**Kick-off: large-format enclosed filament printer**

Pattern makers, furniture workshops and prototype shops want one-piece plastic parts that desktop printers can't make. We will build a floor-standing, enclosed, heated filament printer for them, 150 a year.

**Work**
- Parts up to 850 x 850 x 800 mm, with up to 70 kg on the bed, taken out whole through the front.
- Travel at 300 mm/s; layers of 0.2 mm over the whole area.
- ABS, nylon and polycarbonate, also glass- and carbon-filled: nozzle 280 °C, bed 105 °C, chamber 60 °C.
- Filament of 1.75 mm, on spools 300 mm across and 80 mm wide with a 53 mm bore.

**Place**
- An ordinary 230 V, 16 A socket.
- It rolls through a doorway 1.65 m wide and 2.0 m high, and takes up at most 1.8 m of wall and 1.65 m of floor depth.
- At most 650 kg. Riggers must also be able to crane it, with 1 t shackles and sling legs at 45° or steeper.

**People**
- It runs unattended in an occupied workshop. Exhaust air must be filtered, opening the enclosure must stop all motion, and there must be an emergency stop. IEC 60204-1 applies.
- A power cut must not let the load drop.
- The nozzle is serviced standing up. Covers that are opened daily need no more than 50 N.

**Money and maker**
- Cost to make: at most €12,000.
- The maker is a sheet-metal and machine-building shop. There is no money for dedicated press, casting or moulding tools, and two fitters assemble each machine.

---

**What the brief asks of the structure**

The part's size fights the depth allowed, the heated chamber makes long pieces grow, and 70 kg must hang safely without power. I plan for 1000 x 950 x 900 mm of printing travel, 80 kg on the bed, 350 mm/s, and 320, 120 and 70 °C at nozzle, bed and chamber.

**Fitting a metre of travel through the doorway**

1. *The bed only sinks; the head moves in X and Y above it.* A bed that slides front to back needs its own depth plus its travel. Even at the brief's limit that is 850 + 850 = 1700 mm, more than the 1650 mm of depth allowed. With a sinking bed the cabinet is 1600 x 1400 x 1650 mm.

2. *The frame is welded 40 x 40 x 3 steel tube, with 80 x 40 in the base.* Bolted aluminium profile would avoid welding distortion, but it is bought by the metre with its connectors. The cost aim favours tube, which this shop cuts and welds itself. Distortion is dealt with where it matters: two rail pads are milled after welding and stress relief.

3. *The front has two glazed doors, and the top front is a hinged hood.* The hood's seam is at 1361 mm, so the head is serviced standing up. Two 200 N gas springs carry it.

**Holding the bed when the power fails**

4. *Four ball screws 20 x 5 stand at the corners, with four 25 mm guide shafts.* A lift on the rear wall alone would leave the front free. But 178 kg (bed estimated at 98 kg, plus 80) hanging 0.6 m in front of it makes about 1050 N m, which tall guides would have to resist. At the corners each screw carries about 440 N of a centred load.

5. *Two motors drive the four screws.* Each is belted 1:1 to two screws, which saves two motors and two drivers. Together they are rated at 3300 N against 178 x 9.81 = 1750 N.

6. *Ball screws run back under load, so each motor has a power-off brake.* With the 80 kg at the sheet's side edge, one motor carries about 1200 N. Its brake must then hold 1200 N x 5 mm / 2π = 1.0 N m, and holds 4 N m.

**Letting hot things grow**

7. *The bed plate is 10 mm aluminium tooling plate, fixed only in its middle.* At its outermost screws, 665 mm away, it grows 665 x 23e-6 x 100 K = 1.5 mm. The 9 mm holes give the M5 screws 2 mm. Disc springs under the eight outer screws also allow levelling.

8. *The beam is steel tube 40 x 60 x 4.* Aluminium is lighter, but over the 1170 mm steel rail it would grow 1170 x 11e-6 x 50 K = 0.64 mm more than the rail and bow. With the head taken as 30 N, the steel beam sags 30 x 1360³ / (48 x 210,000 x 320,000) = 0.02 mm as the head crosses it.

9. *The beam's left end floats.* If the frame stayed cold, the beam would outgrow it by 1360 x 12e-6 x 50 K = 0.8 mm. Shoulder screws in slots allow 1.5 mm each way.

10. *Thin liners part the chamber from two side bays.* The bays keep the Z motors, electrics and spool out of the hot air.

**Moving quickly with steppers**

11. *X has a 24-tooth pulley, 72 mm a turn:* 350 mm/s is 292 rpm. *Y has 30-tooth pulleys behind a 24:40 stage:* 389 rpm. Closed-loop steppers are enough at these speeds and cost less than servos.

12. *One Y motor drives both belts through a 12 mm shaft,* so the beam's ends stay in step. At the peak of 105 N, each half of the shaft twists by about 0.05 mm at the belt.

**Melting filled plastics**

13. *The nozzle and feed rollers are hardened tool steel,* because glass and carbon fibre wear brass quickly. Two geared rollers grip the filament from both sides.

14. *The heat break is titanium with a 0.4 mm wall over 2.5 mm.* It leaks 6.7 W/mK x 3.0 mm² / 2.5 mm x 250 K = 2 W into the cooled sink.

15. *The bed heater has 1800 W and the chamber heater 900 W.* The plate alone needs 39 kg x 900 J/kgK x 100 K = 3.5 MJ, about half an hour. The currents add up to 7.8 + 3.9 + 3 (supplies and bay fan) = 14.7 A.

**Making 150 a year without dedicated tools**

- Panels, doors, hood and liners: laser-cut and folded sheet, 1.5 mm for skins and 1 mm for liners. Inside bends equal the thickness, and flanges that end within an edge get reliefs.
- Frame and bed carrier: sawn tube, welded. Rail pads and screw-nut plates are machined afterwards in one set-up each.
- Gantry mounts and bearing seats: 6061 aluminium, laser-cut where flat and milled where a seat or step is needed.
- Hot-end pieces, pins and spacers: turned, with the heater block milled.
- Air ducts on the head: printed PA12, as a mould would never pay.
- Bought: screws, rails, bushes, motors, belts, pulleys, castors, hinges, gas springs, glass, heaters, fans, filter, drivers and safety devices.

**Order of assembly**

1. Weld, relieve, machine and coat the frame; set the rivet nuts; fit the castors.
2. Fit floor, foot plates, screws and liners.
3. Lower the bed in from above; fit guide shafts and top plates, then Z motors and belts.
4. Fit Y rails, beam, head and Y drive.
5. Fit drag chains, controls, insulation and the electrical plate, which is built up on the bench.
6. Fit panels, hatch, hood and doors.
7. Test earthing and interlocks, level the bed warm, print a sample.

**Check against the brief**

- Part size: met, 1000 x 950 x 900 mm.
- Removal through the front: met. There are 1015 mm between the front shafts and 926 mm between the lowered bed and the lamp.
- Load of 70 kg: met by the lift, rated for 80 kg: at worst one motor carries 1200 N of its 1650 N. If all of it stands over one outer screw of the bed, the 460 N springs there will give under 687 N, and must be replaced by stronger ones.
- 300 mm/s: met by the drives, at 350 mm/s; print quality at that speed to be tested.
- 0.2 mm layers: to be tested.
- Nozzle 280 °C and bed 105 °C: heaters chosen for 320 and 120 °C; to be tested. Chamber 60 °C: to be tested, as the glass is uninsulated.
- Filled plastics: wear to be tested, and whether stiff filament survives the drag chains' bends of about 50 mm radius; if not, its tube needs a wider path.
- Filament and spool: met; the spindle is 50 mm for the 53 mm bore, with 81 mm between its rims, and the door opening is 384 mm.
- Socket: 14.7 A in steady running, by estimate; the inrush of the cold air heater is to be tested.
- Doorway: met, about 1466 mm over the handles and 1663 mm over the roof hinges. Wall: met, about 1620 mm with castors swivelled out. Floor depth: met, about 1512 mm with the mains cord behind.
- Mass: estimated at 520 kg without filament; to be weighed. Three castors of 250 kg would carry even 650 kg.
- Craning: four lugs take the shackles, with about 77 MPa in each if two carry 650 kg. The hood must come off first, and the Y chain's tray must be moved out of the rear right sling's way. Proof load to be tested.
- Filtered exhaust: an H13 and carbon cassette is fitted; to be tested.
- Motion stop and emergency stop: fitted, with the stopping time to be tested; front doors, hood and hatch cut the drives, and the stop button cuts drives and heaters. Missed at the spool door: it has no switch, so the spool and its feeder can run on. It must get a guard sensor like the hatch's, and the safety relay a sixth input, as its five are taken; room for that on the rail has to be checked, and whether a large part prints on cleanly after a spool change, which will then cut the drives. Missed by the fans too, which run on with any door open. The control board must then stop the two part blowers; the buyer must say whether the other fans, guarded or of only 1 W, may go on cleaning the air and cooling heaters and electrics. IEC 60204-1: missed at the stop button, whose plate isn't yellow and must be swapped for one that is; the rest to be tested. The model still lacks all of these changes: the spool door's sensor, the relay's sixth input, the stop for the part blowers and the yellow plate.
- Unattended running: a 350 °C nozzle limiter, a 141 °C fuse in the bed mat and a 120 °C cut-out at the air heater are fitted; to be tested with forced faults.
- Power cut: met, 4 N m against 1.0 N m.
- Standing service: met; the nozzle is 1280 mm above the floor, behind the hood and the front doors.
- 50 N: met at the front doors and the spool door; the worst takes 40 N of magnets x 575 / 612 = 38 N. The hood is estimated at 22 to 40 N, to be tested. The rear hatch, a service cover, is stiffer.
- €12,000: not costed; parts and hours must be priced before release. Welded tube, folded sheet, steppers and two Z motors serve it.
- Two fitters: not shown; the assembly hours must be worked out, and the 98 kg bed needs a hoist.

Trade-offs, the first two still open:
- The X, Y and feed motors work in chamber air. They must be bought for 70 °C, or be cooled.
- Both Z switches are on the right, so a lost step on the left shows only to the bed probe. The left needs a switch too, or both sides must be probed before each print.
- The build sheet passes the front shafts with 5.5 mm each side.
- Filament runs through two drag chains, so it needs a second feeder at the spool.

design.py (build123d, millimetres) builds the pieces and their assembly, and ends with product, the parts list, where each made piece names the folder of its shop programs. Its other words: bodies: what moves as one, the first standing still; joins: how the copies of a body hold; joints: a tree, each at 0 in the pose drawn; stops: copies that meet at the end of a range; loops: pins that close a linkage; couples: gears, screws, belts and cables; springs: their two ends; cables: drawn only; order: each copy with the way it comes from, and how far; show: about six seconds of the product at work; carries: the load of its use; yearly: how many are made in a year; spec: the ratings, loads, sizes and flows of such a product; drives: what moves each axis; tools: tool points with their payload; unit: two parts of one bought reducer or screw. Part 1 of 8:

FILE: design.py
"""Large-format enclosed filament printer: welded cabinet, belt-driven X-Y gantry, bed on four ball screws."""

import math
from contextlib import contextmanager
from functools import cache
from itertools import accumulate

from build123d import *


# Cabinet
WIDTH, DEPTH, HEIGHT = 1600, 1400, 1650
SIDE, BACK = WIDTH / 2, DEPTH / 2
T, THIN = 1.5, 1  # skin and liner sheet; every inside bend radius is one thickness
RELIEF, BEND_LEG = 2, 10  # beside a flange, and how far its bend runs into the wall
SEAM = 4
LEFT_POST, RIGHT_POST = 95, 215
POST_LAP = 45
LIP, BACK_LIP = 30, 52
SIDE_LIP_Y, BACK_TOP_X, BACK_BOTTOM_X = 650, 470, 630  # half lengths of the screwed flanges
BOSS_D, BOSS_L = 12, 15
CLEAR = {3: 3.4, 4: 4.5, 5: 5.5, 6: 6.6}  # clearance holes, ISO 273 medium
PITCH = {3: 0.5, 4: 0.7, 5: 0.8, 6: 1, 6.35: 0.706, 8: 1.25, 12: 1.75, 15: 1}
LEAD_IN = 0.5  # chamfer at the mouth of each seat
PRESS_LEAD, PRESS_LEAD_L = 0.3, 0.8  # taper at the end of what is pressed in
DRILL_POINT = 118
COUNTERBORE_M6, COARSE_M6 = (11, 7), 7  # ISO 273 coarse, for what is lined up on welded work
RIVET_NUTS = {4: (6, 9.2, 4.5, 4.7), 5: (7, 10.4, 5.5, 5.6), 6: (9, 11.8, 6.5, 7.2)}  # hole, length as set, length of thread, bore of the neck
RIVET_COLLAR, RIVET_COLLAR_T = 1.35, 1.6  # the fold behind the wall: its width in hole diameters, and its thickness
CLINCH_HOLE, STANDOFF_HOLE = 6.4, 4.2  # for self-clinching nuts M5 and standoffs M3
DOWEL_D, STOP_DOWEL_D, DOWEL_L = 2.5, 4, 10

# Castors
CASTOR_TRACKS, CASTOR_H, CASTOR_TOP = (1400, 1490), 77, 71  # tracks: front, rear
CASTOR_STEM, CASTOR_STEM_L, CASTOR_PAD = 12, 14, (80, 30, 15)
CASTOR_TURN = -25
WHEEL_D, WHEEL_W, WHEEL_TRAIL, FOOT_LEAD = 56, 24, 30, 20
AXLE_D, AXLE_L = 8, 46
ADJUSTER_D, ADJUSTER_Z, ADJUSTER_T, ADJUSTER_NUT_T, ADJUSTER_WINDOW = 53, 53, 8, 5, (40, 16)
FOOT_D, FOOT_T, FOOT_STEM = 54, 11, 12

# Frame of welded tube
TUBE, TUBE_WALL, TUBE_R, BASE_H = 40, 3, 4, 80
PAD_T, RAIL_PAD_W, RAIL_PAD_Y = 10, 30, (-620, 664)
FRAME_X, FRAME_Y, FRAME_TOP = SIDE - 2 * T, 678, 1358
BASE_Z = CASTOR_H + CASTOR_PAD[2]
DECK_Z = BASE_Z + BASE_H
BASE_MID, TOP_MID = BASE_Z + BASE_H / 2, FRAME_TOP - TUBE / 2
TUBE_X, TUBE_Y = FRAME_X - TUBE / 2, FRAME_Y - TUBE / 2
INNER_X, INNER_Y = FRAME_X - TUBE, FRAME_Y - TUBE
JOIST_X, Y_BEAM_X, RIGHT_JAMB_X = 470, 680, 585
SKIN_Z0, SKIN_Z1 = BASE_Z - BOSS_L - T, FRAME_TOP + T
SKIN_H = SKIN_Z1 - SKIN_Z0
LIFTING_LUG, LIFTING_EYE, LIFTING_EYE_Z, LIFTING_AT = (60, 50, 12), 22, 25, (763, 595)

# Panels and their screws
SIDE_SCREW_X, SIDE_SCREWS_LOW, SIDE_SCREWS_TOP = 786, (-560, 0, 560), (-620, -320, 0)
MIDDLE_SCREWS, REAR_SCREWS = (-190, 190), (320, 620)
BACK_SCREWS_LOW, BACK_SCREWS_TOP = (-560, 0, 560), (-420, -140, 140, 420)
FLOOR_SCREWS, FLOOR_RIM = (-450, 450), 20
GUARD_X, GUARD_Y, GUARD_SCREWS, GUARD_OFFSET = (448, 776), 608, (-340, 340), 11
LINER_X, LINER_SCREWS, LINER_MARGIN, LINER_GAP = Y_BEAM_X - TUBE / 2, (330, 760, 1190), 12, 0.5
TRAY, TRAY_Y = (860, 1000, 20), -65
HAND_HOLE, HAND_HOLE_AT, HAND_HOLE_LAP = (130, 270), (578, 270), 12  # in the floor, over each Z belt
PURGE_BIN, PURGE_BIN_X = (130, 270, 40), 590
BAY_AT, BAY_OPENING, BAY_R, COVER_LAP, COVER_R = (-260, 750), (600, 900), 10, 24, 8
VENT, VENT_PITCH, VENT_Z = (60, 5), (75, 14), 360
SPOOL_AT, SPOOL_DOOR, SPOOL_BOX, SPOOL_BOX_DEEP = (350, 950), 380, 444, 118
SPINDLE_D, SPINDLE_L, SPINDLE_HOLE_DEEP, SPINDLE_RIM, SPINDLE_RIM_W = 50, 95, 20, 3, 4
SPOOL_DOOR_T, SPOOL_CATCH, CATCH_HOLE_DEEP = 12, 165, 14

# Doors
DOOR_SEAMS = (-SIDE + LEFT_POST, SIDE - RIGHT_POST)
DOOR_MID = sum(DOOR_SEAMS) / 2
DOOR_W, DOOR_T = DOOR_MID - DOOR_SEAMS[0] - SEAM, BOSS_L + 2 * T
STILE, WINDOW_Z, WINDOW_H = 66, 722, 1152
WINDOW_W = DOOR_W - 2 * STILE
PANE_T, PANE_LAP, GASKET_T, GASKET_SQUEEZE, GASKET_SHOWS = 5, 12, 5, 2, 4
DOOR_SCREW_MARGIN = 30
HINGE, HINGE_T, HINGE_RISE, HINGE_HOLES, HINGE_SINK = 60, 6, 7, (32, 34), 2
HINGE_ZS = (227, SKIN_Z1 - HINGE / 2)
NUT_PLATE = (16, 50, 5)
PULL, PULL_POCKET, PULL_CUTOUT, PULL_SCREWS, PULL_T = (43, 103), (21, 75), (37, 79), 90, 2.5
PULL_UNDERCUT = 6  # room for the fingertips behind each long edge
PULL_FROM_SEAM, PULL_Z = 33, 931
SEAL_W, SEAL_T, SEAL_X, SEAL_Z = 10, BACK - DOOR_T - FRAME_Y, (-690, 580), (98, 1350)
SEAL_BASE_T, SEAL_LIP, SEAL_SQUEEZE = 1.5, (3, 1.5), 1  # lip: its width at root and tip
MEETING_SEAL_SET_BACK = 5  # from the doors' face
MAGNET_D, MAGNET_X, MAGNET_ZS = 20, 130, (125, 1329)

# Rear hatch, and the frame that stiffens the right liner
HATCH_W, HATCH_Z, HATCH_H, HATCH_HINGE_X, HATCH_BAR = 1040, 1025, 316, 400, 26
LINER_FRAME, LINER_FRAME_AT = (904, 260), (50, 1130)
HATCH_HANDLE_Z, HATCH_OPENS = 1328, 176.8  # it folds down until its handle meets the back
TORQUE_LEAF_T, TORQUE_BARREL, TORQUE_PIN, TORQUE_SPLIT, TORQUE_HOLES = 7, 16, 8, 7.2, (36, 36)  # two hinges of 6 N m hold its 8.9 N m

# Hood
HOOD_SEAL_T, HOOD_SEAL_FREE = 3, 4.5
HOOD_SEAL_HOLE, HOOD_STRIP_W, HOOD_LEAF_TIP = 11, 6, 4
SEAM_SEAL_FREE, SEAM_SEAL_SUNK = 5.5, 0.5
HOOD_Z = SKIN_Z1 + HOOD_SEAL_T
HOOD_H, HOOD_SEAM_Y = HEIGHT - HOOD_Z, 245
HOOD_END = BACK - HOOD_SEAM_Y - SEAM / 2
HOOD_WINDOW, HOOD_WINDOW_Z, HOOD_WINDOW_T, HOOD_WINDOW_LAP = (1174, 142), 1518, 4, 24
STUD_L, STUD_FLANGE, STUD_SLOT = 12, 6.5, (11, 7)  # weld studs M5, ISO 13918 PT
HANDLE, HANDLE_Z, HANDLE_SCREWS = (210, 20, 5), 1404, 190
HANDLE_POST_D, HANDLE_POST_L = 14, 25
ROOF_RIM, HOOD_FRONT_LIP, HOOD_SIDE_LIP, LIP_SETBACK = 25, 34, 20, 45
HOOD_HINGE_XS, HOOD_OPENS, HOOD_TONGUE = (-600, 0, 600), 70, (40, 30, 4)
LUG_X, LUG_T, LUG_W, LUG_HOLE, LUG_R = 761, 8, 24, 32, 10
STRUT_LOW, STRUT_HIGH = (-492, FRAME_TOP + LUG_HOLE), (-368, HEIGHT - T - LUG_HOLE)  # it balances at 24 degrees, and stays shut with warm springs
STRUT_TUBE, STRUT_ROD, STRUT_BODY, STRUT_END, STRUT_EYE = 18, 8, 202, 20, 10  # gas spring 8/18

# Controls
SCREEN_AT, SCREEN_BEZEL, SCREEN, SCREEN_CUTOUT = (SIDE - RIGHT_POST / 2, 1196), (151, 105), (124, 85), (138, 94)
STOP_AT, STOP_HOLE, STOP_PLATE, STOP_HEAD, STOP_TRAVEL = (652, 1034), 22.3, 66, 56, 5  # 22 mm device, IEC 60947-5-1
ROCKER_AT, ROCKER, ROCKER_CUTOUT, ROCKER_TILT = (745, 1034), (47, 26), (44, 23), 8

# Axes: where they stand, and their ranges from there
NOZZLE = (600, -500, 1280)  # parked beside the bed; it is purged further back, over the middle of the bin
BED_TOP = 522
X_TRAVEL, Y_TRAVEL, Z_TRAVEL = 1100, 950, 900
Z_UP = NOZZLE[2] - BED_TOP
Z_DOWN = Z_TRAVEL - Z_UP
Z_OVER = 3  # past the nozzle's level to the buffers; the limit switch trips half way

# Bed
BED_W, BED_D, BED_T, BED_SHAFT_HOLE = 1150, 1250, 10, 32
SHEET_T, MAT_T, SHEET_MARGIN, SHEET_NOTCH = 0.5, 1.5, 5, 30
SHEET_W, SHEET_TAB, SHEET_TAB_X = 1004, (80, 25), 300  # it is drawn out flat between the front shafts
MAT_W, MAT_HOLE = 1130, 12  # the plate's screws pass the holes
PAN_H = 15
HEATER, HEATER_T, HEATER_LEADS = (1060, 940), 1.5, 20
BED_SENSOR_X, BED_SENSOR_HEX, BED_SENSOR_H, BED_SENSOR_STUD, BED_SENSOR_ROOM = -495, 6, 7, 6, 14
PILLAR_D, PILLAR_X, PILLAR_Y = 16, 450, 490
FLOAT_HOLE, FLOAT_POCKET, FLOAT_DEEP = 9, 19, 5  # the plate grows 1.5 at its corners when hot
BED_DISCS, SPRING_GUIDE = (20, 10.2, 0.8, 12), (10, 11.5)  # DIN 2093 B 20: outside, bore, thickness, count; 16.2 free, 460 N as fitted
FELT_T = 10
JUNCTION, JUNCTION_AT, JUNCTION_GLAND, JUNCTION_GROMMET = (76, 84, 44), (-520, 222), -14, 20  # box under the heater's leads
CARRIER_Y, CARRIER_L, CARRIER_H, CARRIER_WALL = 535, 1140, 80, 2.5
CORNER_PLATE_X, CORNER_PLATE_Y, CORNER_PLATE_T = (470, 640), (505, 625), 15
PLATE_TOP = BED_TOP - SHEET_T - MAT_T
PLATE_Z = PLATE_TOP - BED_T
CARRIER_TOP = PLATE_Z - PAN_H
NUT_SEAT = CARRIER_TOP - CARRIER_H - CORNER_PLATE_T

# Lift
SHAFT_X, LIFT_Y, SHAFT_D, SHAFT_L, SHAFT_CHAMFER = 520, 590, 25, 1170, 1
SCREW_X, SCREW_D, SCREW_LEAD, SCREW_L = 610, 20, 5, 1155
JOURNAL_D, JOURNAL_L, DRIVE_END_D, DRIVE_END_L = 15, 46, 12, 32
NUT_D, NUT_PCD, NUT_FLANGE_T, NUT_ANGLES = 36, 47, 10, (45, 90, 135, 225, 270, 315)  # ball nut 20, DIN 69051
BUSH_D, BUSH_L, BUSH_PLAY, BUSH_PCD, BUSH_FLANGE, BUSH_FLANGE_T, BUSH_SINK = 40, 59, 0.03, 51, 62, 8, 5.1  # flanged ball bush 25
SUPPORT_D, SUPPORT_PCD, FIXED_FLANGE_T, FIXED_INNER_L, FREE_FLANGE_T, FREE_BEARING_W = 40, 50, 15, 36, 9, 9  # FK15 and FF15
FOOT_PLATE_X, FOOT_PLATE_W, FOOT_PLATE_T, FOOT_PLATE_SCREWS = (452, 795), 90, 20, 33
TOP_PLATE_X, TOP_PLATE_Y, TOP_PLATE_T, TOP_PLATE_SCREWS = (485, 645), (560, 662), 12, ((500, 650), (630, 650))
SHAFT_FOOT_D, SHAFT_FOOT_FLANGE, SHAFT_FOOT_PCD, SHAFT_FOOT_T, Z_BUFFER_T, COLLAR_L = 40, 70, 55, 10, 10, 16
SHAFT_FOOT_BORE, SHAFT_FOOT_SET_SCREW = 20, 20
MOTOR_PLATE_X, MOTOR_PLATE_W, MOTOR_PLATE_T, MOTOR_PLATE_SCREWS = (FOOT_PLATE_X[0], 790), 200, 6, 35
FOOT_TOP = DECK_Z + FOOT_PLATE_T
SHOULDER_Z = FOOT_TOP + FIXED_FLANGE_T + 2
LIFT_TOP = FRAME_TOP + TOP_PLATE_T
SHAFT_FOOT_H = NUT_SEAT - BUSH_FLANGE_T - Z_DOWN - Z_BUFFER_T - FOOT_TOP
COLLAR_Z = PLATE_TOP + Z_UP + Z_OVER + Z_BUFFER_T

# Circlip DIN 471 15 x 1 over each free support
CIRCLIP_T = 1  # ring thickness
CIRCLIP_LUG = 3.6  # height of the lugs, across the ring
CIRCLIP_B = 2.2  # ring's width opposite the gap
CIRCLIP_HOLE = 1.7  # plier holes
CIRCLIP_WIDE = 3.4  # width of a lug, along the ring
CIRCLIP_GROOVE = 14.3  # groove diameter
CIRCLIP_GAP = 3.3  # gap between the lugs, fitted

# Belt drives
# For each pitch: pitch line over the land, belt thickness, groove depth and width, flange thickness, side play
BELTS = {3: (0.38, 1.2, 1.28, 1.9, 1.2, 1.3), 5: (0.57, 1.75, 2.16, 3.1, 1.5, 2)}
HUB_L, NARROW, WIDE, FLAT_DEEP = 8, 9, 15, 0.5
MOTOR_TEETH, Y_TEETH, Y_WHEEL_TEETH, Z_TEETH = 24, 30, 40, 24
Z_CENTRES, Y_STAGE_CENTRES = 600, 71.6
Z_MOTOR_X = SCREW_X + math.sqrt(Z_CENTRES**2 - LIFT_Y**2)
NEMA23, NEMA34 = (56.4, 47.14, 38.1, 5), (86, 69.6, 73, 9)  # side, hole square, pilot, flange thickness

# Belt take-ups: an M5 screw moves each slide, and the screws in its slots then clamp it
TENSIONER, TENSIONER_SCREWS, TENSIONER_AXIS, TENSIONER_GAP = (12, 30, 15), 18, 8, 4
X_TAKE_UP, Y_TAKE_UP, Y_STAGE_TAKE_UP = 8, 7, 6
X_DRAW_RIB, Y_DRAW_NOSE = 14, 18

# Each Z belt has its own idler, which is drawn inward along a slot and clamped from inside the chamber
Z_IDLER_X, Z_IDLER_Y, Z_IDLER_L, Z_TAKE_UP = 630, 80, 29.3, 20
Z_SLIDE, Z_SLIDE_SCREW = (45, 20, 8), 25

# Gantry
RAIL_W, RAIL_L, RAIL_PITCH, RAIL_HOLES, RAIL_SEAT = 15, 1090, 60, 18, 9.7  # profile rail 15, ISO 12090
X_RAIL_L, X_RAIL_HOLES, X_RAIL_MID = 1170, 20, NOZZLE[0] - X_TRAVEL / 2
BLOCK_H, BLOCK_HOLES, Y_BLOCKS = 28, 26, 38
BEAM_L, BEAM_W, BEAM_H, BEAM_WALL, BEAM_R, BEAM_SKIM = 1370, 40, 60, 4, 5, 0.5
END_PLATE_X, END_PLATE_L, END_PLATE_T = (620, 730), 154, 8
BEAM_SCREWS = [(x, y) for x in (632, 652) for y in (-8, 8)]
FLOAT_SHOULDER, FLOAT_SLOT = (6, 12), (9, 6.05)
FLOAT_DISCS = (12.5, 6.2, 0.35, 4)  # DIN 2093 C 12.5: outside, bore, thickness, count; 3.2 free, 120 N as fitted
BUFFER_D, BUFFER_L, X_BUFFER_RISE = 12, 34, 20
BEARING_D, BEARING_W, Y_SHAFT_D, Y_SHAFT_L, Y_SHAFT_Y, Y_IDLER_Y = 28, 8, 12, 1440, 636, -556  # bearing 6001
PEDESTAL, PEDESTAL_SCREWS = (20, 56, 42), 21
IDLER_FOOT, IDLER_POST, IDLER_H, IDLER_SCREWS, IDLER_SLOT_W = 13, 18, 32, 36, 6
BEARING_CAP, BEARING_CAP_HOLES, BEARING_CAP_DEEP, BEARING_SHOULDER_D = 34, 26, 9, 24
RAIL_EDGE_H, RAIL_EDGE_L, RAIL_DOWELS = 3, 1070, 960
Y_MOUNT_T, Y_MOUNT_W, Y_MOUNT_SCREWS, MOUNT_T = 12, 60, (1329, 1347), 5
Y_MOUNT_SEAT, Y_MOUNT_LEG, Y_SLIDE_SCREWS = (18, 39), 18, ((-22, 32), (22, 32))  # from the Y shaft
X_IDLER_X, X_MOUNT_W, X_MOUNT_HOLES, X_PULLEY_RISE = -605, 70, (40, 30), 61
X_MOTOR_X, X_MOTOR_W, X_MOTOR_FOOT_X, X_MOTOR_FOOT_HOLES = 655, 64, 663, (28, 34)
X_MOUNT_LOW, X_MOTOR_ZS, X_IDLER_TOP, X_MOUNT_R = -X_PULLEY_RISE - 25, (-33, 50), 16, 4  # from the pulleys
CLAMP, CLAMP_SCREWS = (28, 40, 5), ((22, -10), (22, 10))
CLAMP_SQUEEZE, CLAMP_TEETH, CLAMP_PITCH, TOOTH_GAP, TOOTH_GAP_DEEP = 0.2, 13, 3, 2, 1.3  # for the teeth of an HTD 3M belt
END_PLATE_W, END_TAB_W, END_PLATE_R = 40, 48, 4
RAIL_Z = FRAME_TOP + PAD_T
BEAM_Z = RAIL_Z + BLOCK_H + END_PLATE_T
BEAM_MID = BEAM_Z + BEAM_H / 2
X_DRAW_X = X_IDLER_X - X_MOUNT_W / 2 - X_DRAW_RIB - TENSIONER_GAP - TENSIONER[0] / 2
Y_DRAW_Y = Y_IDLER_Y - PEDESTAL[1] / 2 - Y_DRAW_NOSE - TENSIONER_GAP - TENSIONER[0] / 2

# Head, measured from the nozzle's tip
HEAD_W, HEAD_T, HEAD_Y, HEAD_ZS = 80, 6, 14, (58, 204)
FILAMENT_BORE, ORIFICE = 2, 0.6  # for 1.75 filament
NOZZLE_L, BLOCK_ZS, SINK_ZS, BREAK_TOP, SINK_STUD = 20.5, (5.5, 25.5), (28, 60), 43, 8
NOZZLE_THREAD, NOZZLE_HEX, NOZZLE_HEX_ZS, NOZZLE_TIP_D, ORIFICE_L = 6, 7, (2, 5), 1.5, 1.2
BREAK_NOSE, BREAK_NECK_D, BREAK_CHAMFER = (4.8, 3), 2.8, 0.7
BREAK_THREADS = ((SINK_ZS[0], BREAK_TOP - BREAK_NOSE[1]), (NOZZLE_L, BLOCK_ZS[1]))
SINK_THREAD, SINK_CORE_D, SINK_FLANGE_T, FINS, FIN_D, FIN_T, FIN_PITCH = 8, 10, 4, 8, 22, 1.5, 3.5
HEAT_BLOCK_X, HEAT_BLOCK_W, CARTRIDGE_X, SENSOR_X = (-12, 15), 20, 8, -6.5
CARTRIDGE_D, NOZZLE_SENSOR_D, NOZZLE_SENSOR_L = 6, 3, 15
NOZZLE_SENSOR_ZS = (11.5, 19.5)  # for the control and for the limiter
FEED_Z, FEED_TEETH, FEED_Y, FEED_GEAR_W, FEED_PCD = 86, 18, (-5.5, 13), 5, 28  # module 1
FEED_MOTOR_W, FEED_MOTOR_L, FEED_GEARBOX, FEED_PILOT = 42, 62, (36, 28), 22
PRESSURE_ANGLE, ADDENDUM, DEDENDUM = 20, 1, 1.25
FEED_X = FEED_TEETH / 2
FEED_ROLLER_R = FEED_X - 0.3
FEED_BORE, FEED_GEAR_BORE, FEED_BACKLASH, FEED_GROOVE_D, FEED_GROOVE_DEEP = 8, 11, 0.08, 3, 0.3
FEED_RELIEF_D, FEED_RELIEF_L = 15, 1.5  # clears the tips of the other gear
FEED_HUB_D = FEED_GEAR_BORE + 0.04  # press fit
SPRING_D, SPRING_WIRE = 7, 1
BODY_X, BODY_FRONT, BODY_TOP, BODY_STEP, BODY_LEDGE = (-30, 30), -6, 114, -10, 100
BODY_SCREWS = ((23, 67), (23, 107))
GEAR_ROOM, GEAR_ROOM_X, FITTING_DEEP, PIVOT_DEEP, TENSION_DEEP = (43, 22), -1.5, 10, 11, 14
LEVER_PIVOT, LEVER_T, LEVER_LUG, TENSION_AT, SPRING_L = (-FEED_X, 67), 9.6, 6, (8, 108), 14
LEVER_XS, LEVER_BACK, LEVER_LUG_Z, LEVER_TOP = (-22, -3), BODY_FRONT - 0.2, 102, 130
LEVER_OPENS, LEVER_STOP_DEEP, LEVER_EYE, LEVER_BLEND, TENSION_HOLE = 5, 6, 4.03, 8, 4.5
IDLER_STUD, IDLER_PRESS, IDLER_PLAY = 5, 0.03, 0.05
GUIDE_D, GUIDE_PLAY, GUIDE_FLANGE, GUIDE_TOP = 5, 0.05, (6.5, 4), FEED_Z - 6.5
GUIDE_MOUTH, SINK_MOUTH, TUBE_BORE, TUBE_END = 4, 3, 4.1, FEED_Z + 7
SEAT_SCREWS, SEAT_T, SEAT_HOLE_DEEP = (-12, 12), 10, 12
SHROUD_FRONT, SHROUD_ZS, SHROUD_SCREWS, SHROUD_HOLE_DEEP = -26, (26, 90), (74, 84), 8
FAN, FAN_HOLES, FAN_Z, BLOWER, BLOWER_HOLES, BLOWER_Z, FAN_T = 30, 24, 44, 40, 33, 48, 10
BLOWER_MOUTH, SPOUT_X, SPOUT_ZS, SPOUT_WALL, SPOUT_HEEL, SPOUT_THROAT = 26, 27, (3, 9), 1.2, (5, 12), (13, 4)  # heel and throat: height, radius
SPOUT_TAB_T, SPOUT_TAB_H = 2, 14
BEAM_Y = NOZZLE[1] + HEAD_Y + HEAD_T + BLOCK_H + BEAM_W / 2
Y_RAIL_MID = BEAM_Y + Y_TRAVEL / 2
Y_BUFFERS = [Y_RAIL_MID + s * (Y_TRAVEL + END_PLATE_L + BUFFER_D) / 2 for s in (-1, 1)]
X_BUFFERS = [X_RAIL_MID + s * (X_TRAVEL + HEAD_W + BUFFER_D) / 2 for s in (-1, 1)]

# Chamber walls
FOAM_T, FOAM_Y, FOAM_ZS, FOAM_NOTCH_W, FOAM_NOTCH_H = 19, 630, (215, 1316), 110, 95
FOAM_BOSS_HOLE, FOAM_SENSOR_HOLE, FOAM_ANCHOR_HOLE = 20, 40, 60
BACK_WALL_X, BACK_WALL_Z, HINGE_NOTCH = (-696, 601), (140, 1334), (60, 28)
LINER_BOSS_L = BACK - T - FRAME_Y - THIN
ROOF_FOAM, HOOD_FOAM_ZS, HOOD_BACK_FOAM = (1500, 400), (1440, 1620), (1550, 248)
LID_W, LID_Z = INNER_X - Y_BEAM_X - TUBE / 2, 1350
LID_X = INNER_X - LID_W / 2

# Air
CASE_FAN, CASE_FAN_T, CASE_FAN_BORE, CASE_FAN_HOLES, GUARD_WIRE = 120, 25, 116, 105, 1.6
GRILLE_SLOT, GRILLE_PITCH, WING = (48, 5), (54, 10), 22
DUCT, DUCT_AT, DUCT_FAN_Z, DUCT_OUTLETS = (140, 630, 90), (-200, 955), 730, (1030, 1120, 1210)
ELEMENT_SIZE, ELEMENT_Z, ELEMENT_SCREWS, ELEMENT_HOLE_DEEP = (136, 26, 87), 880, 124, 10
ELEMENT_BOSS, ELEMENT_TABS, ELEMENT_TAIL = (40, 14, 6), 20, 16
ELEMENT_WAYS, ELEMENT_WAY, ELEMENT_WAY_PITCH = 15, (6, 75), 7.5
CUT_OUT_Z, CUT_OUT_HOLES, CUT_OUT_TABS, CUT_OUT_H, DUCT_EARTH_Z = 930, 24, 10, 20, 680
CHAMBER_SENSOR_AT = (60, 1180)
FILTER_BOX, FILTER_AT, FILTER_COVER, FILTER_SCREWS = (200, 160, 96), (-350, 1520), (240, 210), (160, 184)
FILTER_FACE, PLEAT_ZS, PLEAT_PITCH, CARBON_ZS = (182, 142), (42, 78), 4, (84, 94)  # 0.46 m2 of H13 medium
EXHAUST_T, EXHAUST_INLET, EXHAUST_WHEEL, EXHAUST_MOUTH, EXHAUST_WALL, EXHAUST_LEAD_X = 32, 76, 92, 52, 2, 78
BAY_FAN_AT, BAY_FAN_CUTOUT, BAY_FAN_DEEP = (350, 440), 124, 75

# Sensors and lamp
SENSOR_D, SENSOR_L, SENSOR_THREAD, SENSOR_HOLE, SENSOR_NUT, SENSOR_GAP = 12, 70, 56, 12.5, (17, 4), 2  # M12 x 1, IEC 60947-5-2
DOOR_SENSOR_XS, HATCH_SENSOR_X, GUARD_SENSOR_Z, HOOD_SENSOR_X = (DOOR_MID - 20, DOOR_MID + 20), 200, 1331, 700
Z_SENSOR_Y, Y_SENSOR_AT = -570, (724, BEAM_Y - END_TAB_W / 2 + 4)
X_SENSOR_AT, X_SENSOR_WEB, X_SENSOR_SCREWS = (610, BEAM_Y - BEAM_W / 2 + SENSOR_GAP / 2, 1481), 19, 16  # it senses the back of the belt's seat
Z_SENSOR_ZS = (NUT_SEAT - Z_DOWN + SENSOR_GAP, NUT_SEAT + CORNER_PLATE_T + Z_UP + Z_OVER / 2)
PROBE_AT, PROBE_SHELF, PROBE_SCREWS = (-26, 38), 30, ((-32, 64), (-20, 64))
LAMP, LAMP_SCREWS = (900, 24, 12), 880
BRACKET_T, SENSOR_BRACKET_W = 2, 24

# Electrical plate. Its coordinates run from its middle: to the back, up, and out of its face.
PANEL_SIZE, PANEL_T, PANEL_BOSS_L, PANEL_BOSS_U, PANEL_BOSS_VS = (560, 860), 4, 24, 220, (-370, 105, 370)
WAY_W, WAY_H, WAY_SLOT, WAY_PITCH, WAY_U, WAY_ROWS = 40, 58, 8, 16, 255, (-405, -215, 145, 405)  # slotted wiring ducts
WAY_CROSS_L, WAY_UPRIGHT_L, WAY_CROSS_SCREWS, WAY_UPRIGHT_SCREWS = 2 * WAY_U - WAY_W - 4, 2 * WAY_ROWS[-1] + WAY_W, (-180, 180), (-340, 0, 340)
DIN_V, DIN_L, DIN_H, DIN_CLIP, DIN_SCREWS, DIN_START = -310, 400, 7.5, 5.5, (-190, 0, 190), -182  # rail 35 x 7.5, EN 60715
DIN_SIZES = {  # width, height, depth, height of the front, depth of the shoulders, terminals on each side
    "End stop": (8, 44, 28, 30, 20, 0),
    "Rail terminal": (6.2, 47.7, 42, 33.4, 31.5, 1),
    "Earth terminal": (6.2, 47.7, 42, 33.4, 31.5, 1),
    "Branch breaker": (17.8, 85, 68, 45, 44, 1),
    "Main breaker": (35.6, 85, 68, 45, 44, 2),
    "Contactor": (45, 85, 97, 51, 68, 4),
    "Safety relay": (45, 100, 95, 70, 75, 6),
    "Temperature limiter": (22.5, 90, 95, 60, 70, 3),
}
TERMINAL_BAR, TERMINAL_SCREW, TERMINAL_HEAD, TERMINAL_SLOT = (4, 6), 3, (3.8, 2), 0.8  # current bar and clamping screws
EARTH_FOOT = (1.5, 35)
DIN_ROW = [  # from front to back
    ("End stop", ["front stop"]),
    ("Rail terminal", ["brake plus", "brake minus", "nozzle plus", "nozzle minus"]),
    ("Temperature limiter", ["limiter"]),
    ("Safety relay", ["safety"]),
    ("Contactor", ["motor contactor", "heater contactor"]),
    ("Branch breaker", ["supply breaker", "bed breaker", "chamber breaker"]),
    ("Main breaker", ["main breaker"]),
    ("End stop", ["terminal stop"]),
    ("Rail terminal", ["bed L", "bed N", "chamber L", "chamber N", "L", "N"]),
    ("Earth terminal", ["cord PE", "frame PE", "bed PE", "chamber PE", "panel PE"]),
    ("End stop", ["rear stop"]),
]
POWER_V, DRIVE_V = -35, 275
SUPPLIES = {"24 V": (-165, (115, 215, 30)), "48 V": (-25, (124, 225, 41))}  # place along the row, size
SUPPLY_HOLES, SUPPLY_PITCH = (50, 150), 9.5
RELAYS, RELAY, RELAY_HOLES, RELAY_POLES, RELAY_SINK, RELAY_SINK_HOLES = {"bed relay": 75, "chamber relay": 135}, (45, 60, 23), 47.6, 25.4, (50, 70, 50), 82
LINE_FILTER_U, LINE_FILTER, LINE_FILTER_HOLES = 200, (56, 86, 45), 103
FILTER_POLES, FILTER_POLE_RISE, FILTER_POLE_L = 30, 30, 16
DRIVES, DRIVE, DRIVE_HOLES = {"x drive": 20, "y drive": 80, "left z drive": 140, "right z drive": 195}, (34, 100, 75), 112
BOARD_U, BOARD, BOARD_RISE, BOARD_HOLE_GRID, BOARD_PLUG_Y = -120, (200, 120, 1.6), 8, (92, 38), 52
BOARD_CORNER, BOARD_HOLE_D = 3, 3.2
BOARD_PLUGS = {  # place along the board, edge
    **{name: (x, 1) for name, x in (("nozzle sensor", -90), ("bed sensor", -79), ("chamber sensor", -68), ("screen", -54), ("feed motor", -36), ("run-out", -19), ("probe", -5))},
    **{name: (x, 1) for name, x in zip(DRIVES, range(18, 90, 22))},
    **{name: (x, -1) for name, x in (("supply", -88), ("nozzle heater", -74))},
    **{name: (x, -1) for name, x in zip(("sink fan", "blowers", "duct fan", "filter fan", "lamp", "brakes", *RELAYS), range(-60, 20, 11))},
    **{name: (x, -1) for name, x in zip(("x home", "y home", "z bottom", "z top", "safety"), range(34, 90, 13))},
}

# Cable ways
GROMMETS = {"Liner grommet": (25, 19, THIN), "Lid grommet": (35, 28, T), "Small grommet": (16, 12, T)}  # hole, bore, sheet
LINER_HOLE, LID_HOLE, SMALL_HOLE = (sizes[0] for sizes in GROMMETS.values())
TRUNK_L, TRUNK_Y, TRUNK_H, TRUNK_MARGIN, TRUNK_LANES, TRUNK_Z = 1314, (462, 542), 40, 10, (483, 521), 193
LID_HOLES, LEG_HOLE, Z_CHAIN_HOLE = ((735, -110), (735, 612)), (632, 1292), (307, 830)
CLIP_RISE, CLIP_BORE, CLIP_RUN = 13.5, 18, 60
BEAM_CLIPS, FRONT_RAIL_CLIPS, REAR_RAIL_CLIP, FLOOR_CLIPS, BACK_CLIPS = (160, 420), (180, 420), 420, (200, 400), (-180, 100, 360)
FLOOR_LANES, BOX_LANE, HEAD_LANE = (700, 735), 700, 28  # where bundles run on the floor, on the spool box and down the head plate
CORD_D, GLAND_D, GLAND_H, INLET_Z, PLUG_AT = 8.4, 20, 27, 260, (250, 700, 19.75)
CORD_CLAMP_W, CORD_CLAMP_T, CORD_CLAMP_REACH = 12, 1, 13
BED_CABLE_D = 7  # sheathed drag chain cable, 3 x 1.5 mm2
CORD_AT, NETWORK_AT = (INNER_X - BOSS_L - CORD_CLAMP_T - CORD_D / 2, INLET_Z), (690, INLET_Z)
AERIAL_AT, AERIAL_D, AERIAL_L, AERIAL_REACH, AERIAL_THREAD, AERIAL_NUT = (690, 330), 10, 85, 20, 6.35, (8, 2)  # SMA bulkhead, 1/4-36
EARTH_Z, DOOR_EARTH_XS, DOOR_EARTH_Z, HOOD_EARTH_X, HATCH_EARTH_X, BED_EARTH_X, LUG_L = 400, (-649, 540), 1309, 765, -480, -552, 18
PANEL_EARTH_AT, COVER_EARTH_AT, RING_T = (110, 560), (-120, 600), 0.8

# Drag chains, 18 x 37 inside
CHAIN_IN, CHAIN_OUT, CHAIN_R, CHAIN_PITCH, CHAIN_END, CHAIN_HOLES = (18, 37), (23, 48), 48, 31, 30, 28
CHAIN_H = 2 * CHAIN_R + CHAIN_OUT[0]
CHAIN_PLAY, CHAIN_FOOT, CHAIN_CHEEK, CHAIN_CHEEK_START, CHAIN_PIN = 0.2, 3.2, 2.5, 10, 10  # the bracket at each moving end
CHAIN_LINKS = {"X": (1, 19), "Y": (1, 16), "Z": (13, 3)}  # in the fixed run and in the moving run
TROUGH_W, TROUGH_H, X_TROUGH, X_TROUGH_SCREWS, Y_TROUGH = 60, 20, (-660, 540), (-645, 220, 500), (20, 610)
X_CHAIN_AT, Y_CHAIN_AT, Z_CHAIN_AT = (-18, BEAM_Y + 15, BEAM_Z + BEAM_H + T), (720, 65, 1430), (-620, 319, 750)
TROUGH_LEGS, TROUGH_LEG_W, TROUGH_LEG_T, TROUGH_LEG_SCREWS, TROUGH_SCREW_X, TROUGH_FOOT, TROUGH_TOE = (140, 480), 50, 3, 28, 765, 22, 4.5
ARM_MARGIN, ARM_FRONT_MARGIN, ARM_LEG_MARGIN = 10, 14, 8  # round the holes of the chains' moving brackets
HEAD_ARM_X, HEAD_ARM_SCREWS, HEAD_CLIP_Z = (-40, -19), ((-29.5, 178), (-29.5, 196)), 190
BEAM_ARM_X, BEAM_ARM_SCREWS = (637, 685), ((647, 1535), (675, 1535))
Z_ANCHOR_SCREWS, Z_ANCHOR_LEG, Z_ANCHOR_H, BED_ARM_LEG, BED_ARM_RISE = ((349, 722), (349, 748)), 45, 50, 40, 5

# Filament
SPOOL_D, SPOOL_W, SPOOL_BORE, WINDING_D = 300, 80, 53, 270
SPOOL_X, FEEDER_Y, FEEDER, FEEDER_HOLES, FEEDER_LEAD_Y = SIDE - SPOOL_BOX_DEEP + SPINDLE_L / 2, 240, (50, 80, 70), 38, 310
SPOOL_BOX_TOP, SPOOL_SAG = SPOOL_AT[1] + SPOOL_BOX / 2, (SPOOL_BORE - SPINDLE_D) / 2 + SPINDLE_RIM
GUIDE_TUBE_D, GUIDE_TUBE_HOLE, TUBE_RISE, TUBE_LID_HOLE = 4, 11, 110, (742, -50)

# The print on the bed: a drum stool
STOOL_AT, STOOL_TURN, STOOL_H, STOOL_R, STOOL_END_R, STOOL_FOOT, STOOL_WALL = (295, -250), -35, 430, 200, 143, 80, 8
STOOL_SEAT_T, STOOL_WINDOW, STOOL_ARCH = 18, (285, 135), (84, 64)

XP, XN, YP, YN, UP, DOWN = (1, 0, 0), (-1, 0, 0), (0, 1, 0), (0, -1, 0), (0, 0, 1), (0, 0, -1)
BOTH = (-1, 1)
CUT = Mode.SUBTRACT
ON_BASE = (Align.CENTER, Align.CENTER, Align.MIN)


# ---------------------------------------------------------------- Patterns and features


def at(point, way=UP, across=None):
    """The place at a point, with its z axis along way and its x axis along across."""
    return Location(Plane(origin=point, x_dir=across or (YP if way[0] else XP), z_dir=way))


def against(way):
    return tuple(-v for v in way)


def four(a, b, u=0, v=0):
    """The corners of a rectangle a by b about (u, v)."""
    return [(u + i * a / 2, v + j * b / 2) for i in BOTH for j in BOTH]


def circle_of(d, u=0, v=0, angles=(45, 135, 225, 315)):
    return [(u + d / 2 * math.cos(math.radians(a)), v + d / 2 * math.sin(math.radians(a))) for a in angles]


def level(points, z):
    return [(x, y, z) for x, y in points]


def span(length, middle=0):
    return middle - length / 2, middle + length / 2


def row_of(count, pitch, middle=0):
    return [middle + (k - (count - 1) / 2) * pitch for k in range(count)]


def block(xs, ys, zs, mode=Mode.ADD):
    with Locations((sum(xs) / 2, sum(ys) / 2, sum(zs) / 2)):
        Box(abs(xs[1] - xs[0]), abs(ys[1] - ys[0]), abs(zs[1] - zs[0]), mode=mode)


def boss(d, length, points=((0, 0, 0),), way=UP, mode=Mode.ADD):
    with Locations(*[at(p, way) for p in points]):
        Cylinder(d / 2, length, align=ON_BASE, mode=mode)


def drill(d, depth, points=((0, 0, 0),), way=UP):
    boss(d, depth, points, way, CUT)


def countersink(thread, depth, points, way):
    """Clearance holes for ISO 10642 screws."""
    drill(CLEAR[thread], depth, points, way)
    with Locations(*[at(p, way) for p in points]):
        Cone(1.12 * thread, thread / 2, 0.62 * thread, align=ON_BASE, mode=CUT)


def lead_ins(d, points, way):
    with Locations(*[at(p, way) for p in points]):
        Cone(d / 2 + LEAD_IN, d / 2, LEAD_IN, align=ON_BASE, mode=CUT)


def rivet_holes(rows):
    """Countersunk holes for rivet nuts in a tube's wall."""
    for d, points, way in rows:
        drill(RIVET_NUTS[d][0], TUBE_WALL, points, way)
        lead_ins(RIVET_NUTS[d][0], points, way)


def seat(d, depth, point, way, both_ends=False):
    """A bore H7 with a chamfered mouth."""
    drill(d, depth, [point], way)
    lead_ins(d, [point], way)
    if both_ends:
        lead_ins(d, [Vector(point) + Vector(way) * depth], against(way))


def prism(sketch, axis, ends, mode=Mode.ADD):
    """Extrudes a sketch along an axis. Its coordinates are (y, z) along X, (x, z) along Y and (x, y) along Z."""
    plane, way = {"X": (Plane.YZ, XP), "Y": (Plane.XZ, YP), "Z": (Plane.XY, UP)}[axis]
    start = Pos(Vector(way) * min(ends)) * plane.location
    extrude([f.moved(start) for f in sketch.faces()], amount=abs(ends[1] - ends[0]), dir=way, mode=mode)


def outline(points):
    """A closed outline; a third number rounds that corner."""
    corners = [p[:2] for p in points]
    clockwise = sum(a[0] * b[1] - a[1] * b[0] for a, b in zip(corners, corners[1:] + corners[:1])) < 0
    with BuildSketch() as face:
        Polygon(*(corners[::-1] if clockwise else corners), align=None)
        for u, v, r in (p for p in points if len(p) == 3):
            fillet(face.vertices().sort_by_distance((u, v, 0))[0], r)
    return face.sketch


def oblong(w, h, r, centres=((0, 0),)):
    """Rectangles with round corners; with r half the height or width, slots."""
    with BuildSketch() as face:
        with Locations(*centres):
            if 2 * r < min(w, h):
                RectangleRounded(w, h, r)
            else:
                SlotOverall(max(w, h), min(w, h), rotation=0 if w > h else 90)
    return face.sketch


def turned(points, mode=Mode.ADD):
    """Revolves an outline of (radius, z) about z."""
    revolve(outline(points).face().moved(Plane.XZ.location), Axis.Z, mode=mode)


def fold(axis, path, ends, t=T):
    """Sheet with square bends, which lies on the left of the path."""
    ways = [(Vector(b) - Vector(a)).normalized() for a, b in zip(path, path[1:])]
    inward = [Vector(-w.Y, w.X) * t for w in ways]
    shifts = [inward[0], *(a + b for a, b in zip(inward, inward[1:])), inward[-1]]
    far = [(p[0] + s.X, p[1] + s.Y) for p, s in zip(path, shifts)]
    radii = [2 * t if a.cross(b).Z > 0 else t for a, b in zip(ways, ways[1:])]
    near_bends, far_bends = [(*p, r) for p, r in zip(path[1:], radii)], [(*p, 3 * t - r) for p, r in zip(far[1:], radii)]
    prism(outline([path[0], *near_bends, path[-1], far[-1], *far_bends[::-1], far[0]]), axis, ends)


def flange(axis, path, ends, t=T):
    """One bend that ends inside a wall's edge, with a relief at each end."""
    prism(outline([four(4 * t + 2, 4 * t + 2, *path[1])[i] for i in (0, 1, 3, 2)]), axis, (ends[0] - RELIEF, ends[1] + RELIEF), CUT)
    fold(axis, path, ends, t)


def pan(w, h, deep, t=T):
    """A sheet on z = 0 with its four edges folded up."""
    fold("Y", [(-w / 2, deep), (-w / 2, 0), (w / 2, 0), (w / 2, deep)], span(h - 4 * t), t)
    fold("X", [(-h / 2, deep), (-h / 2, 0), (h / 2, 0), (h / 2, deep)], span(w - 4 * t), t)


def winged_pan(w, h, deep, t):
    """A pan whose two side walls end in wings, by which it lies on a wall."""
    fold("Y", [(-w / 2 - WING, deep - t), (-w / 2, deep - t), (-w / 2, 0), (w / 2, 0), (w / 2, deep - t), (w / 2 + WING, deep - t)], span(h - 4 * t), t)
    fold("X", [(-h / 2, deep), (-h / 2, 0), (h / 2, 0), (h / 2, deep)], span(w - 4 * t), t)


def grille(centres):
    """Fields of slots that no finger passes."""
    return oblong(*GRILLE_SLOT, GRILLE_SLOT[1] / 2, [(u, v + k * GRILLE_PITCH[1]) for middle, v in centres for u in span(GRILLE_PITCH[0], middle) for k in range(-4, 5)])


def tube(axis, ends, w=TUBE, h=TUBE, wall=TUBE_WALL, r=TUBE_R):
    prism(oblong(w, h, r), axis, ends)
    prism(oblong(w - 2 * wall, h - 2 * wall, max(r - wall, 0.5)), axis, ends, CUT)


def grease_nipple(point, way):
    with Locations(at(point, way)):
        Cylinder(3, 2, align=ON_BASE)
        Cylinder(1.5, 4, align=ON_BASE)
        with Locations((0, 0, 4.5)):
            Sphere(2)


def tooth_gaps(xs, z, way):
    """Round-bottomed grooves along x for a belt's teeth, sunk into a level face along way."""
    r = TOOTH_GAP / 2
    middles, floor = [(sum(xs) / 2, y) for y in CLAMP_GAPS], z + way[2] * (TOOTH_GAP_DEEP - r)
    prism(oblong(xs[1] - xs[0] + TOOTH_GAP, TOOTH_GAP, r, middles), "Z", (z, floor), CUT)
    drill(TOOTH_GAP, xs[1] - xs[0], [(xs[0], y, floor) for y in CLAMP_GAPS], XP)
    with Locations(*[(x, y, floor) for x in xs for y in CLAMP_GAPS]):
        Sphere(r, mode=CUT)


def pulley_radius(teeth, pitch):
    return teeth * pitch / (2 * math.pi) - BELTS[pitch][0]


def track(pitch, belt, n=0):
    """From a pulley's hub end to the middle of its n-th belt."""
    rim, play = BELTS[pitch][4:]
    return HUB_L + rim + (belt + play) / 2 + n * (belt + play + rim)


RAIL_SCREWS, X_RAIL_SCREWS = row_of(RAIL_HOLES, RAIL_PITCH), row_of(X_RAIL_HOLES, RAIL_PITCH, X_RAIL_MID)
X_IDLER_SCREWS, X_MOTOR_SCREWS = four(*X_MOUNT_HOLES, X_IDLER_X), four(*X_MOTOR_FOOT_HOLES, X_MOTOR_FOOT_X)
CLAMP_GAPS = row_of(CLAMP_TEETH, CLAMP_PITCH)
PILLARS = [(i * PILLAR_X, j * PILLAR_Y) for i in (-1, 0, 1) for j in (-1, 0, 1)]
OUTER_PILLARS = [p for p in PILLARS if any(p)]
SHAFTS, LIFT_SCREWS = four(2 * SHAFT_X, 2 * LIFT_Y), four(2 * SCREW_X, 2 * LIFT_Y)
SHAFT_FOOT_ANGLES, BEARING_CAP_SCREWS = (45, 225), [(u, u) for u in span(BEARING_CAP_HOLES)]
FLOOR_HOLES = [(s * x, y) for s in BOTH for x in (JOIST_X, TUBE_X) for y in FLOOR_SCREWS]
HAND_HOLES, HAND_HOLE_SCREWS = four(2 * HAND_HOLE_AT[0], 2 * HAND_HOLE_AT[1]), span(HAND_HOLE[1] + 2 * HAND_HOLE_LAP)
FLOOR_COVER_SCREWS = [(x, y + v) for x, y in HAND_HOLES for v in HAND_HOLE_SCREWS]
GUARD_HOLES = [(x - GUARD_OFFSET, y) for x in (JOIST_X, TUBE_X) for y in GUARD_SCREWS]
DOOR_SCREWS = [(i * (WINDOW_W / 2 + DOOR_SCREW_MARGIN), j * (WINDOW_H / 2 + DOOR_SCREW_MARGIN)) for i in BOTH for j in row_of(5, 0.5)]
COVER_SCREWS = [(i * (BAY_OPENING[0] + COVER_LAP) / 2, j * (BAY_OPENING[1] + COVER_LAP) / 2) for i in BOTH for j in (-1, 0, 1)]
HATCH_SCREW_XS, HATCH_SCREW_ZS = [x for s in BOTH for x in span(TORQUE_HOLES[1], s * HATCH_HINGE_X)], span(TORQUE_HOLES[0], HATCH_Z)
HATCH_MID = HATCH_Z + (HATCH_H + SEAM) / 2
WINDOW_STUDS = [(k * (HOOD_WINDOW[0] - HOOD_WINDOW[1]) / 6, s * (HOOD_WINDOW[1] + HOOD_WINDOW_LAP) / 2) for k in (-3, -1, 1, 3) for s in BOTH]
BLOWER_SCREWS = [(y, BLOWER_Z - BLOWER_HOLES / 2) for y in span(BLOWER_HOLES)]
TOP_RAIL_NUTS = [
    (6, [(s * x, y - TUBE_Y, TUBE / 2) for s in BOTH for x, y in TOP_PLATE_SCREWS], DOWN),
    (4, [(s * MAGNET_X, TUBE / 2, MAGNET_ZS[1] - TOP_MID) for s in BOTH], YN),
]

FRAME_NUTS = {  # the rivet nuts of each tube: thread, places, way in
    "Base cross rail": [(4, [(s * MAGNET_X, -TUBE / 2, MAGNET_ZS[0] - BASE_MID) for s in BOTH], YP)],
    "Base rail": [
        (6, [(0, s * y, BASE_H / 2) for s in BOTH for y in (MOTOR_PLATE_SCREWS, *span(2 * FOOT_PLATE_SCREWS, LIFT_Y))], DOWN),
        (5, [(0, y, BASE_H / 2) for y in FLOOR_SCREWS], DOWN),
        (5, [(-GUARD_OFFSET, y, -BASE_H / 2) for y in GUARD_SCREWS], UP),
    ],
    "Jamb": [(5, [(0, TUBE / 2, z - DECK_Z) for z in LINER_SCREWS], YN)],
    "Top front rail": [*TOP_RAIL_NUTS, (4, [(x, 0, -TUBE / 2) for x in span(LAMP_SCREWS)], UP)],
    "Top rear rail": [
        *TOP_RAIL_NUTS,
        (5, [(x, 0, TUBE / 2) for x in BACK_SCREWS_TOP], DOWN),
        (5, [(0, -TUBE / 2, z - TOP_MID) for z in Y_MOUNT_SCREWS], YP),
    ],
    "Top side rail": [
        (5, [(SIDE_SCREW_X - TUBE_X, y, TUBE / 2) for y in SIDE_SCREWS_TOP + MIDDLE_SCREWS + REAR_SCREWS], DOWN),
        (4, [(TROUGH_SCREW_X - TUBE_X, y, TUBE / 2) for leg in TROUGH_LEGS for y in span(TROUGH_LEG_SCREWS, leg)], DOWN),
    ],
}
FRONT_SENSOR_HOLES = [((-x, 0, GUARD_SENSOR_Z - TOP_MID), YP) for x in DOOR_SENSOR_XS] + [((-HOOD_SENSOR_X, 0, 0), UP)]
REAR_SENSOR_HOLE = ((HATCH_SENSOR_X, 0, GUARD_SENSOR_Z - TOP_MID), YP)
PANEL_BOSSES = [(s * PANEL_BOSS_U, v) for s in BOTH for v in PANEL_BOSS_VS]
BOARD_HOLES = [(i * BOARD_HOLE_GRID[0], j * BOARD_HOLE_GRID[1]) for i in (-1, 0, 1) for j in BOTH]
SUPPLY_SCREWS = [p for u, _ in SUPPLIES.values() for p in four(*SUPPLY_HOLES, u, POWER_V)]
DIN_RAIL_SCREWS = [(u, DIN_V, 1) for u in DIN_SCREWS]
PANEL_SCREWS = [  # M4 into the plate, each with the thickness that it holds
    *[(u, v, 2) for v in WAY_ROWS for u in WAY_CROSS_SCREWS],
    *[(s * WAY_U, v, 2) for s in BOTH for v in WAY_UPRIGHT_SCREWS],
    *[(u, v, 3) for u in RELAYS.values() for v in span(RELAY_SINK_HOLES, POWER_V)],
    *[(LINE_FILTER_U, v, 1) for v in span(LINE_FILTER_HOLES, POWER_V)],
    *[(u, v, 3) for u in DRIVES.values() for v in span(DRIVE_HOLES, DRIVE_V)],
]
DUCT_SCREWS = [(s * (DUCT[0] + WING + 2) / 2, k * (DUCT[1] / 2 - 25)) for s in BOTH for k in (-1, 0, 1)]
CHAIN_MOUTHS = {axis: (fixed - moving) * CHAIN_PITCH for axis, (fixed, moving) in CHAIN_LINKS.items()}  # from the fixed end to the moving end
JUNCTION_SCREWS = span(JUNCTION[0] + WING + 2)
Y_SHAFT_Z = BEAM_Z - pulley_radius(Y_TEETH, 3)
Y_HUB_X = Y_BEAM_X + PEDESTAL[0] / 2 + 0.5
Y_SHAFT_FLATS = (-Y_HUB_X - HUB_L / 2, Y_MOUNT_T / 2 + 0.5 + HUB_L / 2, Y_HUB_X + HUB_L / 2)
Y_BELT_X = Y_HUB_X + track(3, WIDE)
Y_CLAMP_X = Y_BELT_X - WIDE / 2
END_PLATE_GAPS_X, CLAMP_GAPS_X, CLAMP_FACE = span(WIDE, Y_BELT_X - Y_BEAM_X), (0, WIDE - 1), BELTS[3][1] - CLAMP_SQUEEZE
SEAT_TOP = BEAM_MID + X_PULLEY_RISE - pulley_radius(MOTOR_TEETH, 3) - BELTS[3][1] - NOZZLE[2]
LEVER_STOP = tuple(Vector(LEVER_PIVOT) + Vector(LEVER_XS[0] - LEVER_PIVOT[0] - STOP_DOWEL_D / 2, 10).rotate(Axis.Z, LEVER_OPENS))[:2]
HOOD_AXIS = (-HOOD_SEAM_Y, HEIGHT + HINGE_RISE)
STRUT_SHUT = math.dist(STRUT_LOW, STRUT_HIGH)
STRUT_OPEN = (Vector(HOOD_AXIS) + (Vector(STRUT_HIGH) - Vector(HOOD_AXIS)).rotate(Axis.Z, -HOOD_OPENS) - Vector(STRUT_LOW)).length


# ---------------------------------------------------------------- Frame


def make_corner_upright():
    with BuildPart() as p:
        tube("Z", (0, FRAME_TOP - TUBE_WALL - BASE_Z))
    return p.part


def make_upright_cap():
    with BuildPart() as p:
        prism(oblong(TUBE, TUBE, TUBE_R), "Z", (0, TUBE_WALL))
    return p.part


def make_lifting_lug():
    w, h, t = LIFTING_LUG
    with BuildPart() as p:
        prism(outline([(-w / 2, 0), (w / 2, 0), (w / 2, h, 0.4 * w), (-w / 2, h, 0.4 * w)]), "Z", span(t))
        drill(LIFTING_EYE, t, [(0, LIFTING_EYE_Z, -t / 2)])
    return p.part


def make_jamb():
    with BuildPart() as p:
        tube("Z", (0, FRAME_TOP - TUBE - DECK_Z))
        rivet_holes(FRAME_NUTS["Jamb"])
    return p.part


def make_base_cross_rail():
    with BuildPart() as p:
        tube("X", span(2 * INNER_X), h=BASE_H)
        rivet_holes(FRAME_NUTS["Base cross rail"])
    return p.part


def make_base_rail():
    with BuildPart() as p:
        tube("Y", span(2 * INNER_Y), h=BASE_H)
        rivet_holes(FRAME_NUTS["Base rail"])
    return p.part


def top_cross_rail(piece):
    tube("X", span(2 * INNER_X))
    rivet_holes(FRAME_NUTS[piece])


def guard_sensor_hole(point, way):
    """Tapped M12 x 1 in the near wall of a tube, clear in the far one; the point lies midway between the two."""
    drill(SENSOR_D, TUBE / 2, [point], against(way))
    drill(SENSOR_HOLE, TUBE / 2, [point], way)


def make_top_front_rail():
    """It lies in the frame turned end for end."""
    with BuildPart() as p:
        top_cross_rail("Top front rail")
        for hole in FRONT_SENSOR_HOLES:
            guard_sensor_hole(*hole)
    return p.part


def make_top_rear_rail():
    with BuildPart() as p:
        top_cross_rail("Top rear rail")
        guard_sensor_hole(*REAR_SENSOR_HOLE)
    return p.part


def make_top_side_rail():
    with BuildPart() as p:
        tube("Y", span(2 * INNER_Y))
        rivet_holes(FRAME_NUTS["Top side rail"])
    return p.part


def make_y_beam():
    with BuildPart() as p:
        tube("Y", span(2 * INNER_Y))
        drill(6, TUBE_WALL, [(0, 0, -TUBE / 2)])  # vent for welding
    return p.part
